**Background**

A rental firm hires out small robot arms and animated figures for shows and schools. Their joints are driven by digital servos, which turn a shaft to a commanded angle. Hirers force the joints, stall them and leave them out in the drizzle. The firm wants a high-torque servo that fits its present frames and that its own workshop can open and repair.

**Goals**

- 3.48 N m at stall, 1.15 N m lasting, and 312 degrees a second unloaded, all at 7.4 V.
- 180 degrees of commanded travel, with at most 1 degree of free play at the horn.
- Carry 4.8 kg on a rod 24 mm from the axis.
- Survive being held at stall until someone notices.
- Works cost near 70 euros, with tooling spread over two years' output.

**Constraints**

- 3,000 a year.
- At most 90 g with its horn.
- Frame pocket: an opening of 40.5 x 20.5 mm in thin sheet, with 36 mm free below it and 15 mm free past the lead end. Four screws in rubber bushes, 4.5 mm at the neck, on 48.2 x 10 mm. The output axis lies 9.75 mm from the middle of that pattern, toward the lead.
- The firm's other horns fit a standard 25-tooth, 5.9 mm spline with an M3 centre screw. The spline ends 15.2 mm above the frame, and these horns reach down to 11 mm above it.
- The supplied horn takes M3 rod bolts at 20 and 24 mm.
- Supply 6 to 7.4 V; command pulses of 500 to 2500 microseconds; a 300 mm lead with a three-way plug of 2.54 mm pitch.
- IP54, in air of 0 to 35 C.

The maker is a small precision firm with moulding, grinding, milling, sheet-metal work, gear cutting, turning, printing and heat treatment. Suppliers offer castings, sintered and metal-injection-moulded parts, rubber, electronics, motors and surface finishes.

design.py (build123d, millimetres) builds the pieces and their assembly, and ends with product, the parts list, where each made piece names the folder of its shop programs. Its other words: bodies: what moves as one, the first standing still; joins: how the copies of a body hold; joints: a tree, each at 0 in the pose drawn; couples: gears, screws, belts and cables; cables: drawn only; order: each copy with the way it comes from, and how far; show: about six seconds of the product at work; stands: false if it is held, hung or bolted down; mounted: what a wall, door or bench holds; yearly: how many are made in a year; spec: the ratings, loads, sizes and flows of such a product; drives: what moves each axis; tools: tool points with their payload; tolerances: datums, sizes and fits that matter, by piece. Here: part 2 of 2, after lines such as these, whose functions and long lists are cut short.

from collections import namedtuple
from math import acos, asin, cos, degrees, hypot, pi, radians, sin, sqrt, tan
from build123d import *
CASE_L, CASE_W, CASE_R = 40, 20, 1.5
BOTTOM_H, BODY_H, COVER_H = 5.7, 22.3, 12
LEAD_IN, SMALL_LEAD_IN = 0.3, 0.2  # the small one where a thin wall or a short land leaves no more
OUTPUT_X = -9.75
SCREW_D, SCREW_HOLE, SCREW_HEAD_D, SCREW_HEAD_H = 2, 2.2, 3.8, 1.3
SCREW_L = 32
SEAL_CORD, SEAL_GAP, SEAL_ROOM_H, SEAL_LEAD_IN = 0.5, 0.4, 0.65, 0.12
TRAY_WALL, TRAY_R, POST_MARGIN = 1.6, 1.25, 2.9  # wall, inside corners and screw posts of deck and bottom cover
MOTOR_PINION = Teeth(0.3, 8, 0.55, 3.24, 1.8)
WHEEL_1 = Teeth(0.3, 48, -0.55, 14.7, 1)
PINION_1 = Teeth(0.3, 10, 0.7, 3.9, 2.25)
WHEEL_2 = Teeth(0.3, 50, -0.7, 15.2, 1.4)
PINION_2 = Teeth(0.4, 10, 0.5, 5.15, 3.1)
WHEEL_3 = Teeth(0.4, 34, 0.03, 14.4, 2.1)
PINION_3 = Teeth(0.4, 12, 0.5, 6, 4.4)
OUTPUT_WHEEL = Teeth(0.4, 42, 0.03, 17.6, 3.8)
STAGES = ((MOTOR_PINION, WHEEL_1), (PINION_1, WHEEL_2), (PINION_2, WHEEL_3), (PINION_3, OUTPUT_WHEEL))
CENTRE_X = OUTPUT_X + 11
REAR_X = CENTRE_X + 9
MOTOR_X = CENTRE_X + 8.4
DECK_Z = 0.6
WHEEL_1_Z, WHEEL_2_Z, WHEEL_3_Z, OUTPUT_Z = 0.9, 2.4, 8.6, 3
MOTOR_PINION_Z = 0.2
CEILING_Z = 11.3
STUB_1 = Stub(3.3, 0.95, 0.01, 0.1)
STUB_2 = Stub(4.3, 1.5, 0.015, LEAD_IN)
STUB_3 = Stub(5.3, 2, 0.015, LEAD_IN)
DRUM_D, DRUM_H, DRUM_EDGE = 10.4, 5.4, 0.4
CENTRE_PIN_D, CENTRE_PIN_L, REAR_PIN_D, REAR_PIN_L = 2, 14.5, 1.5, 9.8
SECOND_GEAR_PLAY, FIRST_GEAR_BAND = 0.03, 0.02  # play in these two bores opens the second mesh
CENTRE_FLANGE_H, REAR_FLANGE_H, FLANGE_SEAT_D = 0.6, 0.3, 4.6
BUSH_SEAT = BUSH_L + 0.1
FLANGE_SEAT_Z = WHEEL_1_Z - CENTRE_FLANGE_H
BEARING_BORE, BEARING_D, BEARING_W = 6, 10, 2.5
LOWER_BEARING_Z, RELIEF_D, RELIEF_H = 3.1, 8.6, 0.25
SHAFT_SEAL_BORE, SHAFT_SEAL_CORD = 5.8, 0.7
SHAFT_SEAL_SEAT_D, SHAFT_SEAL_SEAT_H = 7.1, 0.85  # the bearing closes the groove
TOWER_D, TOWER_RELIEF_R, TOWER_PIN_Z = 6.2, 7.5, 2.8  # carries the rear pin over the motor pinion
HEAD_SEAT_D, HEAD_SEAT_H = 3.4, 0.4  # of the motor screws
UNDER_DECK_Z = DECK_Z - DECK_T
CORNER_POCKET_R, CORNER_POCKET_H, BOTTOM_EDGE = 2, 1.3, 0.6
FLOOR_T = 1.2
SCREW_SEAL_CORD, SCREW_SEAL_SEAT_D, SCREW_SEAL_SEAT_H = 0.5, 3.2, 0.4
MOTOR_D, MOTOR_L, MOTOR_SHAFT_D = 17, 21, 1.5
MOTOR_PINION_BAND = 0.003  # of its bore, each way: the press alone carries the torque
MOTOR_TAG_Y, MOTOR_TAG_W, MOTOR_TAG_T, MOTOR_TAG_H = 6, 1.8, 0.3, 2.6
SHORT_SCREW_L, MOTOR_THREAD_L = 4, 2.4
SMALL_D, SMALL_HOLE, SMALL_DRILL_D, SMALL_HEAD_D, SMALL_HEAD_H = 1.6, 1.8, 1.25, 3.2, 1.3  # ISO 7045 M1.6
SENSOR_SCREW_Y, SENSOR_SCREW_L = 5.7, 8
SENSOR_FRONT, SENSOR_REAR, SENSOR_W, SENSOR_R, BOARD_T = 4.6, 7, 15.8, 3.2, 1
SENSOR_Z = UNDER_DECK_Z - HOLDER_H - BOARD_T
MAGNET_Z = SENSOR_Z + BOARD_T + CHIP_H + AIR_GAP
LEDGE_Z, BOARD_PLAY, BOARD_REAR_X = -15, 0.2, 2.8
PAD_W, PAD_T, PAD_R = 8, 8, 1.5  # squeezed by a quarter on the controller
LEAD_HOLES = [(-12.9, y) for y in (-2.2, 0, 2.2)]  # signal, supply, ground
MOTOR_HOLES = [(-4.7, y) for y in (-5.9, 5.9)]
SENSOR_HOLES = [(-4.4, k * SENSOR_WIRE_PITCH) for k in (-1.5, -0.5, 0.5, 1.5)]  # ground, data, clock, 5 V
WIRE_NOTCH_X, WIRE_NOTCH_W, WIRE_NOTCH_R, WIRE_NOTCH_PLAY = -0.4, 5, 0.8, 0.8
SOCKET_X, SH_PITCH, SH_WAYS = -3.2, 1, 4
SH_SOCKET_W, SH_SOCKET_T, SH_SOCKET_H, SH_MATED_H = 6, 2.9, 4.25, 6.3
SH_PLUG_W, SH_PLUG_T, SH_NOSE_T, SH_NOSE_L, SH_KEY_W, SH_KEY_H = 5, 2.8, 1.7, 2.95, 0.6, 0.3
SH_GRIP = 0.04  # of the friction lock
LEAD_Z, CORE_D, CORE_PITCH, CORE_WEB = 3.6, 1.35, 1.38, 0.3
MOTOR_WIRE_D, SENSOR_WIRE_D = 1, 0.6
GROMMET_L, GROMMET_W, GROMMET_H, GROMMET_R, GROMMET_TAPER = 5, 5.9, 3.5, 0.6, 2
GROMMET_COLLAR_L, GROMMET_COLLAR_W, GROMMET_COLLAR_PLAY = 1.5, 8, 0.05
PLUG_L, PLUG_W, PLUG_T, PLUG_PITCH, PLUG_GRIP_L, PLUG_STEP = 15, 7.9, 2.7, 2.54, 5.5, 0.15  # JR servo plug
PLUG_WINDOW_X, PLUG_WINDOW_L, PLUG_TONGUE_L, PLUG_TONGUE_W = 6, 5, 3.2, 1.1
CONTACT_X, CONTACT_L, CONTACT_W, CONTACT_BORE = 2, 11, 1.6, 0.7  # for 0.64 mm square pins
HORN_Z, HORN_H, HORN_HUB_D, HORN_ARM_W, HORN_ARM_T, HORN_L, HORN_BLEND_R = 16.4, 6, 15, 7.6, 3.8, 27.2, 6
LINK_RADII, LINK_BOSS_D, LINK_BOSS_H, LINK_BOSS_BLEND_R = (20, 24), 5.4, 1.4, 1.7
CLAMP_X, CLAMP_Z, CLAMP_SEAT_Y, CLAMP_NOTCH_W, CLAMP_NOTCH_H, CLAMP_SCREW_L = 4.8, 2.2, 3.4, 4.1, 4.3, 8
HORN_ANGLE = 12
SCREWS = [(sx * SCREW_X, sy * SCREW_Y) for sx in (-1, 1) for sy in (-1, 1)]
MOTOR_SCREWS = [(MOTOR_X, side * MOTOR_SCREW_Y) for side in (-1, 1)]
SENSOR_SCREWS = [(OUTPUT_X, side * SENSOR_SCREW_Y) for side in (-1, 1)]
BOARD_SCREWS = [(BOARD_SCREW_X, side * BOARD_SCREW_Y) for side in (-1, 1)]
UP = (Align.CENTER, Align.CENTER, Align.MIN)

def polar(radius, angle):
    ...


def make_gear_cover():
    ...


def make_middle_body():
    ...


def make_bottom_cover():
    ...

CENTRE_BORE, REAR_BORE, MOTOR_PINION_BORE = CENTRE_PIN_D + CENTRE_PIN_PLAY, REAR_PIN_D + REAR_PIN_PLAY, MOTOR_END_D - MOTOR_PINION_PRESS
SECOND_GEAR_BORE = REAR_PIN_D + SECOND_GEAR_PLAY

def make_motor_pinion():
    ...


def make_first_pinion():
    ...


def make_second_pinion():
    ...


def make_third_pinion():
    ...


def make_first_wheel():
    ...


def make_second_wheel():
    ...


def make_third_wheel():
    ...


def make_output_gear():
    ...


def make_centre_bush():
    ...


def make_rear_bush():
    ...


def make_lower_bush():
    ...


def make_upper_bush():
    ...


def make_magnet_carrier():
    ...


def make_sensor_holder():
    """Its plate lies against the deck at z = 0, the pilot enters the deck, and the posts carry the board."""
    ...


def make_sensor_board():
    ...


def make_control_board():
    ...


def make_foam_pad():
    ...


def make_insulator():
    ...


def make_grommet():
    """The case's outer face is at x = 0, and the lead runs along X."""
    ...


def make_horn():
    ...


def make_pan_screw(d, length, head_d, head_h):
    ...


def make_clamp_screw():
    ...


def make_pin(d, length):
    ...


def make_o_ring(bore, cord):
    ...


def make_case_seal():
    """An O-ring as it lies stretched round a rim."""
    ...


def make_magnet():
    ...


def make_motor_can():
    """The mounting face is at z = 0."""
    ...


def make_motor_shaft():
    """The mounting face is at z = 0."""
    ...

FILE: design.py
def make_plug():
    """The lead enters at x = 0, and the sockets open toward +X."""
    with BuildPart() as plug:
        with BuildSketch(Plane.YZ):
            Rectangle(PLUG_W, PLUG_T)
        extrude(amount=PLUG_L)
        chamfer(plug.edges().filter_by(Axis.X).group_by(Axis.Z)[0], 0.5)  # keys the plug
        with BuildSketch(Plane.YZ):
            Rectangle(PLUG_W + 2 * PLUG_STEP, PLUG_T)
        extrude(amount=PLUG_GRIP_L)
        with BuildSketch(Plane.YZ):
            with GridLocations(PLUG_PITCH, 0, 3, 1):
                Rectangle(CONTACT_W, CONTACT_W)
        extrude(amount=PLUG_L, mode=Mode.SUBTRACT)
        with BuildSketch(Plane.XY.offset(PLUG_T / 2)):  # windows round the tongues that latch the contacts
            with Locations((PLUG_WINDOW_X, 0)), GridLocations(0, PLUG_PITCH, 1, 3):
                Rectangle(PLUG_WINDOW_L, CONTACT_W, align=(Align.MIN, Align.CENTER))
                Rectangle(PLUG_TONGUE_L, PLUG_TONGUE_W, align=(Align.MIN, Align.CENTER), mode=Mode.SUBTRACT)
        extrude(amount=(CONTACT_W - PLUG_T) / 2, mode=Mode.SUBTRACT)
    return plug.part


def make_contact():
    with BuildPart() as contact:
        with BuildSketch(Plane.YZ):
            Rectangle(CONTACT_W, CONTACT_W)
        extrude(amount=CONTACT_L)
        with BuildSketch(Plane.YZ.offset(CONTACT_L)):
            Rectangle(CONTACT_BORE, CONTACT_BORE)
        extrude(amount=-CONTACT_L / 2, mode=Mode.SUBTRACT)
    return contact.part


def sensor_plug_outline(thickness):
    """The nose of the plug, with the two ribs that key it."""
    with BuildSketch() as nose:
        Rectangle(thickness, SH_PLUG_W)
        with Locations((SH_NOSE_T / 2, 0)), GridLocations(0, SH_PLUG_W - SH_KEY_W, 1, 2):
            Rectangle(2 * SH_KEY_H, SH_KEY_W)
    return nose.sketch


def make_sensor_socket():
    """It stands on the board at z = 0."""
    with BuildPart() as socket:
        Box(SH_SOCKET_T, SH_SOCKET_W, SH_SOCKET_H, align=UP)
        with BuildSketch(Plane.XY.offset(SH_SOCKET_H)):
            add(sensor_plug_outline(SH_NOSE_T - SH_GRIP))
        extrude(amount=-SH_NOSE_L, mode=Mode.SUBTRACT)
    return socket.part


def make_sensor_plug():
    """Its shoulder meets the socket at z = 0."""
    with BuildPart() as plug:
        extrude(sensor_plug_outline(SH_NOSE_T), SH_NOSE_L, dir=(0, 0, -1))
        chamfer(plug.edges().group_by(Axis.Z)[0], SMALL_LEAD_IN)
        Box(SH_PLUG_T, SH_PLUG_W, SH_MATED_H - SH_SOCKET_H, align=UP)
        with Locations((0, 0, SH_MATED_H - SH_SOCKET_H)), GridLocations(0, SH_PITCH, 1, SH_WAYS):
            Hole(SENSOR_WIRE_D / 2, SH_MATED_H - SH_SOCKET_H)
    return plug.part


# Places

CASE = Pos(0, 0, CASE_W / 2) * Rot(-90, 0, 0)  # the bottom face
DECK = CASE * Pos(0, 0, BOTTOM_H + BODY_H)  # the joint of body and gear cover
FLIP = Rot(180, 0, 0)


def meshed(turn, teeth, mate, toward):
    """The turn of the mate that lies in the direction toward, so that its teeth fall into the gaps."""
    return toward + 180 - 180 / mate.count - (turn - toward) * teeth.count / mate.count


GEAR_3_TURN = meshed(HORN_ANGLE, OUTPUT_WHEEL, PINION_3, 0)
GEAR_2_TURN = meshed(GEAR_3_TURN, WHEEL_3, PINION_2, 0)
GEAR_1_TURN = meshed(GEAR_2_TURN, WHEEL_2, PINION_1, 180)
MOTOR_TURN = meshed(GEAR_1_TURN, WHEEL_1, MOTOR_PINION, 0)


def at(x, z, turn=0.0):
    return DECK * Pos(x, 0, z) * Rot(0, 0, turn)


def point(frame, x, y, z):
    return tuple((frame * Pos(x, y, z)).position)


def way(frame, x, y, z):
    return tuple((frame * Pos(x, y, z)).position - frame.position)


HORN = at(OUTPUT_X, HORN_Z, HORN_ANGLE)
CONTROL_Z = LEDGE_Z - BOARD_T

LEAD_TWISTS = ((0, 0, 0), (4, 40, 0.2), (9, 72, 0.6), (16, 45, 0.9), (28, 20, 1.1), (40, 0, 1.5))  # run, twist, rise
COIL_R, COIL_QUARTERS, LEAD_TAIL = 14, 9, 10
COIL_X, COIL_Y = -CASE_L / 2 - GROMMET_L - LEAD_TWISTS[-1][0], LEAD_Z + COIL_R
PLUG = Pos(COIL_X + LEAD_TAIL, COIL_Y + COIL_R + LEAD_TAIL, PLUG_T / 2)


def lead_core(k):
    """Points of one core, from its hole in the control board to its contact: k is -1 for the signal, 0 for the supply, 1 for ground."""
    x, y = LEAD_HOLES[k + 1]
    bend_r = x + CASE_L / 2 - TRAY_WALL - GROMMET_COLLAR_L + 0.2
    points = [(point(DECK, x, y, CONTROL_Z), way(DECK, 0, 0, -1)),
              (point(CASE, x, y, LEAD_Z + bend_r + 1), way(CASE, 0, 0, -1)),
              (point(CASE, x - bend_r, k * CORE_PITCH, LEAD_Z), (-1, 0, 0))]
    run = [Vector(point(CASE, -CASE_L / 2 - GROMMET_L - length, -rise, LEAD_Z)) + Vector(way(CASE, 0, *polar(k * CORE_PITCH, twist)))
           for length, twist, rise in LEAD_TWISTS]
    points.append((tuple(run[0]), (-1, 0, 0)))
    points += [(tuple(here), tuple((after - before).normalized())) for before, here, after in zip(run, run[1:], run[2:])]
    top, low = CASE_W / 2 + LEAD_TWISTS[-1][2], CORE_PITCH + CORE_D / 2
    for quarter in range(COIL_QUARTERS + 1):
        dx, dy = polar(COIL_R, -90 - 90 * quarter)
        z = top + (low - top) * quarter / COIL_QUARTERS - k * CORE_PITCH
        points.append(((COIL_X + dx, COIL_Y + dy, z), (dy / COIL_R, -dx / COIL_R, 0)))
    across, down = polar(k * CORE_PITCH, 60)
    points.append(((COIL_X - COIL_R - across, COIL_Y + LEAD_TAIL, low - down), (0, 1, 0)))
    points.append((point(PLUG, -LEAD_TAIL, k * CORE_PITCH, 0), (1, 0, 0)))
    return points + [(point(PLUG, x, k * PLUG_PITCH, 0), (1, 0, 0)) for x in (-1, CONTACT_X)]


def motor_wire(k):
    x, y = MOTOR_HOLES[k]
    z, bend_r, tag_y = UNDER_DECK_Z - MOTOR_L - MOTOR_TAG_H + 0.9, 3.5, (2 * k - 1) * MOTOR_TAG_Y
    return [(point(DECK, x, y, CONTROL_Z), way(DECK, 0, 0, -1)), (point(DECK, x, y, z + bend_r), way(DECK, 0, 0, -1)),
            (point(DECK, x + bend_r, y, z), way(DECK, 1, 0, 0)), (point(DECK, MOTOR_X - MOTOR_TAG_T / 2, tag_y, z), way(DECK, 1, 0, 0))]


def sensor_wire(k):
    """From the sensor board down beside the motor, through the control board's notch, and back up into the plug."""
    (x, y), plug_y = SENSOR_HOLES[k], (k - (SH_WAYS - 1) / 2) * SH_PITCH
    notch_x, plug_z = WIRE_NOTCH_X + WIRE_NOTCH_PLAY, CONTROL_Z - SH_MATED_H
    r, down = (notch_x - SOCKET_X) / 2, way(DECK, 0, 0, -1)
    return [(point(DECK, x, y, SENSOR_Z), down), (point(DECK, notch_x, plug_y, LEDGE_Z), down), (point(DECK, notch_x, plug_y, plug_z), down),
            (point(DECK, notch_x - r, plug_y, plug_z - r), way(DECK, -1, 0, 0)), (point(DECK, SOCKET_X, plug_y, plug_z), way(DECK, 0, 0, 1))]


def cable(d, finish, points):
    return {"d": d, "finish": finish, "through": [["case", place, direction] for place, direction in points]}


if __name__ == "__main__":
    centre_bush, case_seal = make_centre_bush(), make_case_seal()
    case_screw = make_pan_screw(SCREW_D, SCREW_L, SCREW_HEAD_D, SCREW_HEAD_H)
    short_screw = make_pan_screw(SMALL_D, SHORT_SCREW_L, SMALL_HEAD_D, SMALL_HEAD_H)
    sensor_screw = make_pan_screw(SMALL_D, SENSOR_SCREW_L, SMALL_HEAD_D, SMALL_HEAD_H)
    screw_seal, clamp_screw, contact = make_o_ring(SCREW_D, SCREW_SEAL_CORD), make_clamp_screw(), make_contact()
    assembly = Compound(children=[
        DECK * make_middle_body(),  # Middle body-1
        DECK * make_gear_cover(),  # Gear cover-1
        CASE * make_bottom_cover(),  # Bottom cover-1
        *[CASE * Pos(x, y, CORNER_POCKET_H) * FLIP * case_screw for x, y in SCREWS],  # Case screw
        *[CASE * Pos(x, y, CORNER_POCKET_H + SCREW_SEAL_SEAT_H / 2) * screw_seal for x, y in SCREWS],  # Screw seal
        at(0, SEAL_ROOM_H / 2) * case_seal,  # Case seal-1
        at(0, -BODY_H - SEAL_ROOM_H / 2) * case_seal,  # Case seal-2
        at(OUTPUT_X, CEILING_Z + BEARING_W + SHAFT_SEAL_SEAT_H / 2) * make_o_ring(SHAFT_SEAL_BORE, SHAFT_SEAL_CORD),  # Shaft seal-1
        at(MOTOR_X, UNDER_DECK_Z) * make_motor_can(),  # Motor can-1
        at(MOTOR_X, UNDER_DECK_Z, MOTOR_TURN) * make_motor_shaft(),  # Motor shaft-1
        *[DECK * Pos(x, y, DECK_Z - HEAD_SEAT_H) * short_screw for x, y in MOTOR_SCREWS],  # Motor screw
        at(MOTOR_X, MOTOR_PINION_Z, MOTOR_TURN) * make_motor_pinion(),  # Motor pinion-1
        at(CENTRE_X, WHEEL_1_Z, GEAR_1_TURN) * make_first_wheel(),  # First wheel-1
        at(CENTRE_X, WHEEL_1_Z + WHEEL_1.width + PINION_1.width, GEAR_1_TURN) * FLIP * make_first_pinion(),  # First pinion-1
        at(REAR_X, WHEEL_2_Z, GEAR_2_TURN) * make_second_wheel(),  # Second wheel-1
        at(REAR_X, WHEEL_2_Z + DRUM_H + PINION_2.width, GEAR_2_TURN) * FLIP * make_second_pinion(),  # Second pinion-1
        at(CENTRE_X, WHEEL_3_Z, GEAR_3_TURN) * make_third_wheel(),  # Third wheel-1
        at(CENTRE_X, WHEEL_3_Z - PINION_3.width, GEAR_3_TURN) * make_third_pinion(),  # Third pinion-1
        at(OUTPUT_X, OUTPUT_Z, HORN_ANGLE) * make_output_gear(),  # Output gear-1
        at(CENTRE_X, FLANGE_SEAT_Z - BUSH_SEAT) * make_pin(CENTRE_PIN_D, CENTRE_PIN_L),  # Centre pin-1
        at(REAR_X, TOWER_PIN_Z) * make_pin(REAR_PIN_D, REAR_PIN_L),  # Rear pin-1
        at(CENTRE_X, WHEEL_1_Z) * FLIP * centre_bush,  # Centre bush-1
        at(CENTRE_X, CEILING_Z - CENTRE_FLANGE_H) * centre_bush,  # Centre bush-2
        at(REAR_X, CEILING_Z - REAR_FLANGE_H) * make_rear_bush(),  # Rear bush-1
        at(OUTPUT_X, LOWER_BEARING_Z) * make_lower_bush(),  # Lower bush-1
        at(OUTPUT_X, CEILING_Z) * make_upper_bush(),  # Upper bush-1
        at(OUTPUT_X, MAGNET_Z) * make_magnet_carrier(),  # Magnet carrier-1
        at(OUTPUT_X, MAGNET_Z) * make_magnet(),  # Magnet-1
        at(OUTPUT_X, UNDER_DECK_Z) * make_sensor_holder(),  # Sensor holder-1
        at(0, SENSOR_Z) * make_sensor_board(),  # Sensor board-1
        *[DECK * Pos(x, y, SENSOR_Z) * FLIP * sensor_screw for x, y in SENSOR_SCREWS],  # Sensor screw
        at(OUTPUT_X, SENSOR_Z - PAD_T) * make_foam_pad(),  # Foam pad-1
        at(0, CONTROL_Z) * make_control_board(),  # Control board-1
        at(SOCKET_X, CONTROL_Z) * FLIP * make_sensor_socket(),  # Sensor socket-1
        at(SOCKET_X, CONTROL_Z - SH_SOCKET_H) * FLIP * make_sensor_plug(),  # Sensor plug-1
        *[DECK * Pos(x, y, CONTROL_Z) * FLIP * short_screw for x, y in BOARD_SCREWS],  # Board screw
        CASE * Pos(0, 0, FLOOR_T) * make_insulator(),  # Insulator-1
        CASE * Pos(-CASE_L / 2, 0, LEAD_Z) * make_grommet(),  # Grommet-1
        PLUG * make_plug(),  # Plug-1
        *[PLUG * Pos(CONTACT_X, k * PLUG_PITCH, 0) * contact for k in (-1, 0, 1)],  # Plug contact
        HORN * make_horn(),  # Horn-1
        *[HORN * Rot(0, 0, turn) * Pos(CLAMP_X, -CLAMP_SEAT_Y, CLAMP_Z) * Rot(90, 0, 0) * clamp_screw for turn in (0, 180)],  # Clamp screw
    ])

SHAFT, BACK = way(DECK, 0, 0, 1), way(DECK, 0, 0, -1)
MOTOR = "brushed iron-core servo motor 17 x 21, shaft 1.5 stepped to 1.2 h5, 7.4 V, 18600 rpm, 3.9 A and 14 mN m at stall"
PLUG_NAME = "JR servo plug, 3 ways, 2.54 mm, 3 A lasting, 5 A peak"
RED, BLACK, PINK = "#c8182e anodised aluminium", "#1c1d22 anodised aluminium", "#e0307c anodised aluminium"


def made(name, material, finish):
    return {name: {"folder": name.lower().replace(" ", "_"), "material": material, "finish": finish}}


def thread(male, d, pitch, start, end):
    return {"male": male, "d": d, "pitch": pitch, "from": start, "to": end}


def band(d, z, size):
    return {"at": [0, 0, z], "d": d, "size": size}


def stub_band(teeth, stub):
    return band(stub.d, teeth.width + stub.length / 2, "h5")


def copies(name, count):
    return [f"{name}-{k + 1}" for k in range(count)]


def put(names, direction=None, travel=None):
    step = {"put": names if isinstance(names, list) else [names]}
    return step | {"from": direction, "travel": travel} if direction else step


def axle(name, x):
    return {"name": name, "type": "hinge", "on": "case", "moves": name, "at": point(DECK, x, 0, DECK_Z), "axis": SHAFT}


def couple(follows, drive, stage, between):
    pinion, wheel = STAGES[stage]
    return {"follows": follows, "drive": drive, "ratio": -wheel.count / pinion.count, "between": between}


product = {
    "name": "High-torque digital servo, 35 kg cm",
    "yearly": 3000,
    "pieces": {
        **made("Middle body", "aluminium 6061-T6", BLACK),
        **made("Gear cover", "aluminium 6061-T6", RED),
        **made("Bottom cover", "aluminium 6061-T6", RED),
        **made("Horn", "aluminium 6061-T6", PINK),
        **made("Motor pinion", "alloy steel 42CrMo4", "steel"),
        **made("First wheel", "stainless steel 420", "stainless steel"),
        **made("Second wheel", "stainless steel 420", "stainless steel"),
        **made("Third wheel", "stainless steel 420", "stainless steel"),
        **made("First pinion", "stainless steel 420", "stainless steel"),
        **made("Second pinion", "stainless steel 420", "stainless steel"),
        **made("Third pinion", "stainless steel 420", "stainless steel"),
        **made("Output gear", "stainless steel 420", "stainless steel"),
        **made("Centre bush", "phosphor bronze", "bronze"),
        **made("Rear bush", "phosphor bronze", "bronze"),
        **made("Lower bush", "phosphor bronze", "bronze"),
        **made("Upper bush", "phosphor bronze", "bronze"),
        **made("Magnet carrier", "aluminium 6061-T6", BLACK),
        **made("Sensor holder", "PA6-GF30", "white plastic"),
        **made("Sensor board", "FR4", "green plastic"),
        **made("Control board", "FR4", "green plastic"),
        **made("Foam pad", "foam", "dark grey foam"),
        **made("Insulator", "PET", "clear"),
        **made("Grommet", "rubber NBR", "black rubber"),
        "Motor can": {"bought": MOTOR, "material": "steel", "finish": "zinc steel", "grams": 13,
                      "threads": [thread(False, SMALL_D, 0.35, [0, y, 0], [0, y, -MOTOR_THREAD_L]) for _, y in MOTOR_SCREWS]},
        "Motor shaft": {"bought": MOTOR, "material": "steel", "finish": "copper", "grams": 7},
        "Centre pin": {"bought": "hardened ground pin 2 x 14.5", "material": "bearing steel", "finish": "steel", "grams": 0.36},
        "Rear pin": {"bought": "hardened ground pin 1.5 x 9.8, DIN 5402", "material": "bearing steel", "finish": "steel", "grams": 0.14},
        "Magnet": {"bought": "neodymium magnet 3 x 2, magnetised across", "material": "neodymium", "finish": "nickel", "grams": 0.1},
        "Case screw": {"bought": "pan head screw M2 x 32, head 3.8, cross recess, with locking patch", "material": "steel", "finish": "blackened steel", "grams": 0.7,
                       "threads": [thread(True, SCREW_D, 0.4, [0, 0, 0], [0, 0, -SCREW_L])]},
        # The four kinds of small screw go in with thread locker
        "Motor screw": {"bought": "ISO7045 M1.6x4"},
        "Board screw": {"bought": "ISO7045 M1.6x4"},
        "Sensor screw": {"bought": "ISO7045 M1.6x8"},
        "Clamp screw": {"bought": "ISO4762 M2x8", "finish": "blackened steel"},
        "Screw seal": {"bought": "ORING 2x0.5", "material": "rubber NBR", "finish": "black rubber"},
        "Shaft seal": {"bought": "ORING 5.8x0.7", "material": "rubber NBR", "finish": "black rubber"},
        "Case seal": {"bought": "O-ring 34 x 0.5, NBR", "material": "rubber NBR", "finish": "black rubber", "grams": 0.03},
        "Sensor socket": {"bought": "JST SH socket BM04B-SRSS-TB, 4 ways, 1 mm, 1 A", "material": "PA6", "finish": "white plastic", "grams": 0.1},
        "Sensor plug": {"bought": "JST SH plug SHR-04V-S-B with crimp contacts, 4 ways, 1 mm, 1 A", "material": "PBT", "finish": "white plastic", "grams": 0.05},
        "Plug": {"bought": PLUG_NAME, "material": "PBT", "finish": "black plastic", "grams": 0.3},
        "Plug contact": {"bought": PLUG_NAME, "material": "brass", "finish": "gold", "grams": 0.08},
    },
    "tolerances": {
        "Motor pinion": {"features": [band(MOTOR_PINION_BORE, MOTOR_PINION.width / 2, [-MOTOR_PINION_BAND, MOTOR_PINION_BAND])]},
        "First pinion": {"features": [stub_band(PINION_1, STUB_1), band(CENTRE_BORE, PINION_1.width / 2, [0, FIRST_GEAR_BAND])]},
        "Second pinion": {"features": [stub_band(PINION_2, STUB_2), band(SECOND_GEAR_BORE, PINION_2.width / 2, "H8")]},
        "Third pinion": {"features": [stub_band(PINION_3, STUB_3)]},
    },
    "bodies": {
        "case": ["Middle body-1"],
        "output": ["Output gear-1", "Magnet carrier-1", "Magnet-1", "Horn-1", *copies("Clamp screw", 2)],
        "third gear": ["Third wheel-1", "Third pinion-1"],
        "second gear": ["Second wheel-1", "Second pinion-1"],
        "first gear": ["First wheel-1", "First pinion-1"],
        "rotor": ["Motor shaft-1", "Motor pinion-1"],
    },
    "joins": [
        ["Motor pinion-1", "Motor shaft-1", "press"],
        ["First pinion-1", "First wheel-1", "press"],
        ["Second pinion-1", "Second wheel-1", "press"],
        ["Third pinion-1", "Third wheel-1", "press"],
        ["Centre bush-1", "Middle body-1", "press"],
        ["Centre bush-2", "Gear cover-1", "press"],
        ["Rear bush-1", "Gear cover-1", "press"],
        ["Lower bush-1", "Middle body-1", "press"],
        ["Upper bush-1", "Gear cover-1", "press"],
        ["Magnet carrier-1", "Output gear-1", "press"],
        ["Magnet-1", "Magnet carrier-1", "glue"],
        ["Horn-1", "Output gear-1", "clamp"],
        ["Sensor socket-1", "Control board-1", "solder"],
        ["Sensor plug-1", "Sensor socket-1", "press"],
        # Pad and insulator are cut from self-adhesive sheet
        ["Foam pad-1", "Sensor board-1", "glue"],
        ["Insulator-1", "Bottom cover-1", "glue"],
    ],
    # The controller ends the output's 180 degrees; there is no stop, and with the supply cut it turns all round
    "joints": [axle("output", OUTPUT_X) | {"range": [-180, 0]}, axle("third gear", CENTRE_X), axle("second gear", REAR_X),
               axle("first gear", CENTRE_X), axle("rotor", MOTOR_X)],
    "couples": [
        couple("third gear", "output", 3, ["Third pinion-1", "Output gear-1"]),
        couple("second gear", "third gear", 2, ["Second pinion-1", "Third wheel-1"]),
        couple("first gear", "second gear", 1, ["First pinion-1", "Second wheel-1"]),
        couple("rotor", "first gear", 0, ["Motor pinion-1", "First wheel-1"]),
    ],
    # 14 mN m x 357 x 0.7 efficiency gives 3.5 N m at stall; 18600 rpm / 357 gives 312 degrees a second
    # That efficiency needs friction under 0.11: teeth, bores, pins and the output's bushes get a synthetic grease with molybdenum disulphide (0.06 to 0.08)
    # The output's bushes take up to 0.33 N m of the stall torque: these ratings hold only with a stronger motor
    "drives": [{"joint": "output", "by": ["Motor can-1", "Motor shaft-1"], "rated": 1.15, "peak": 3.48, "speed": 312, "brake": False}],
    "tools": [{"on": "Horn-1", "at": point(HORN, LINK_RADII[-1], 0, HORN_H), "payload_kg": 4.8}],
    # Supply: 6 to 7.4 V and 3.9 A at stall from the host, on the red and brown cores, clamped by D1; the host stops the servo by cutting it.
    # 5 V rail: regulator U2 on the control board, 20 mA, for the controller U1 and the angle sensor.
    # Command: pulses of 500 to 2500 us on the orange core, to U1. Its firmware is not part of this design
    # Motor: a bridge of 12 A MOSFETs, through the two motor wires. Each leg has a break-before-make driver; between pulses, and whenever the drive is off, the bridge shorts the motor, but only while the supply is on: with it cut, the bridge opens and the load can drop.
    # Overload: U1 reads a shunt and a thermistor. Its comparator ends a pulse at 4.3 A, and it cuts the drive back to 1.3 A after 2 s of stall.
    # At 80 C it switches the drive off, until the board has cooled to 70 C.
    # Angle sensor: MT6701 on the sensor board, by four wires (5 V, ground and I2C) and the sensor plug. There is no holding brake.
    "cables": [
        *[cable(CORE_D, finish, lead_core(k)) for k, finish in ((-1, "#f7941d plastic"), (0, "#d8202a plastic"), (1, "#4a2a26 plastic"))],
        *[cable(MOTOR_WIRE_D, finish, motor_wire(k)) for k, finish in enumerate(("red plastic", "black plastic"))],
        *[cable(SENSOR_WIRE_D, finish, sensor_wire(k)) for k, finish in enumerate(("black plastic", "yellow plastic", "white plastic", "red plastic"))],
    ],
    # Lead and motor wires are soldered to the control board beforehand, the grommet threaded on; the motor's tags are soldered in the open mouth
    "order": [
        put("Middle body-1"),
        put("Centre bush-1", SHAFT, 10),
        # An anvil under the tail of the motor's shaft takes the push on the pinion
        {"group": "motor", "steps": [put(["Motor can-1", "Motor shaft-1"]), put("Motor pinion-1", SHAFT, 5)]},
        put("@motor", BACK, 30),
        put(copies("Motor screw", 2), SHAFT, 12),
        put(["Centre pin-1", "Rear pin-1"], SHAFT, 12),
        {"group": "gear 1", "steps": [put("First wheel-1"), put("First pinion-1", SHAFT, 5)]},
        put("@gear 1", SHAFT, 15),
        put("Lower bush-1", SHAFT, 15),  # it overhangs the first wheel, so it follows it
        {"group": "gear 2", "steps": [put("Second wheel-1"), put("Second pinion-1", SHAFT, 5)]},
        put("@gear 2", SHAFT, 20),
        {"group": "gear 3", "steps": [put("Third wheel-1"), put("Third pinion-1", BACK, 5)]},
        {"group": "output gear", "steps": [put("Output gear-1"), put("Magnet carrier-1", BACK, 10), put("Magnet-1", BACK, 5)]},
        put("@output gear", SHAFT, 30),
        put("@gear 3", SHAFT, 20),
        put("Case seal-1", SHAFT, 60),
        # The upper bush overhangs the third wheel, so it comes with the gear cover; it closes the groove of the shaft seal
        {"group": "top", "steps": [put("Gear cover-1"), put("Shaft seal-1", BACK, 15),
                                   put(["Centre bush-2", "Rear bush-1", "Upper bush-1"], BACK, 15)]},
        put("@top", SHAFT, 65),
        put("Sensor holder-1", BACK, 28),
        put("Sensor board-1", BACK, 32),
        put(copies("Sensor screw", 2), BACK, 42),
        put("Foam pad-1", BACK, 38),
        put("Case seal-2", BACK, 40),
        {"group": "control", "steps": [put("Control board-1"), put("Sensor socket-1", BACK, 5)]},
        put("@control", BACK, 44),
        put("Grommet-1", BACK, 8),
        put(copies("Board screw", 2), BACK, 50),
        put("Sensor plug-1", BACK, 5),
        put(["Plug-1", *copies("Plug contact", 3)], (0, 0, 1), 10),
        # Here the spline is held at its centre in a gauge, and the sensor's reading is stored as the zero through the pads under the control board
        {"group": "bottom", "steps": [put("Bottom cover-1"), put("Insulator-1", SHAFT, 8)]},
        put("@bottom", BACK, 70),
        put(copies("Screw seal", 4), BACK, 75),
        put(copies("Case screw", 4), BACK, 90),
        {"group": "horn", "steps": [put("Horn-1"), put("Clamp screw-1", way(HORN, 0, -1, 0), 12), put("Clamp screw-2", way(HORN, 0, 1, 0), 12)]},
        put("@horn", SHAFT, 80),
    ],
    "show": [{"move": {"output": angle}, "seconds": seconds} for angle, seconds in ((-90, 1), (-180, 1), (-45, 1.2), (-135, 0.9), (-90, 0.6), (0, 1.2))],
    "stands": False,
    "mounted": ["Gear cover-1"],
    "spec": {"grams": 88, "volts": 7.4, "ip": 54,
             "loads": [{"joint": "output", "newton_metres": 3.48}]},
}
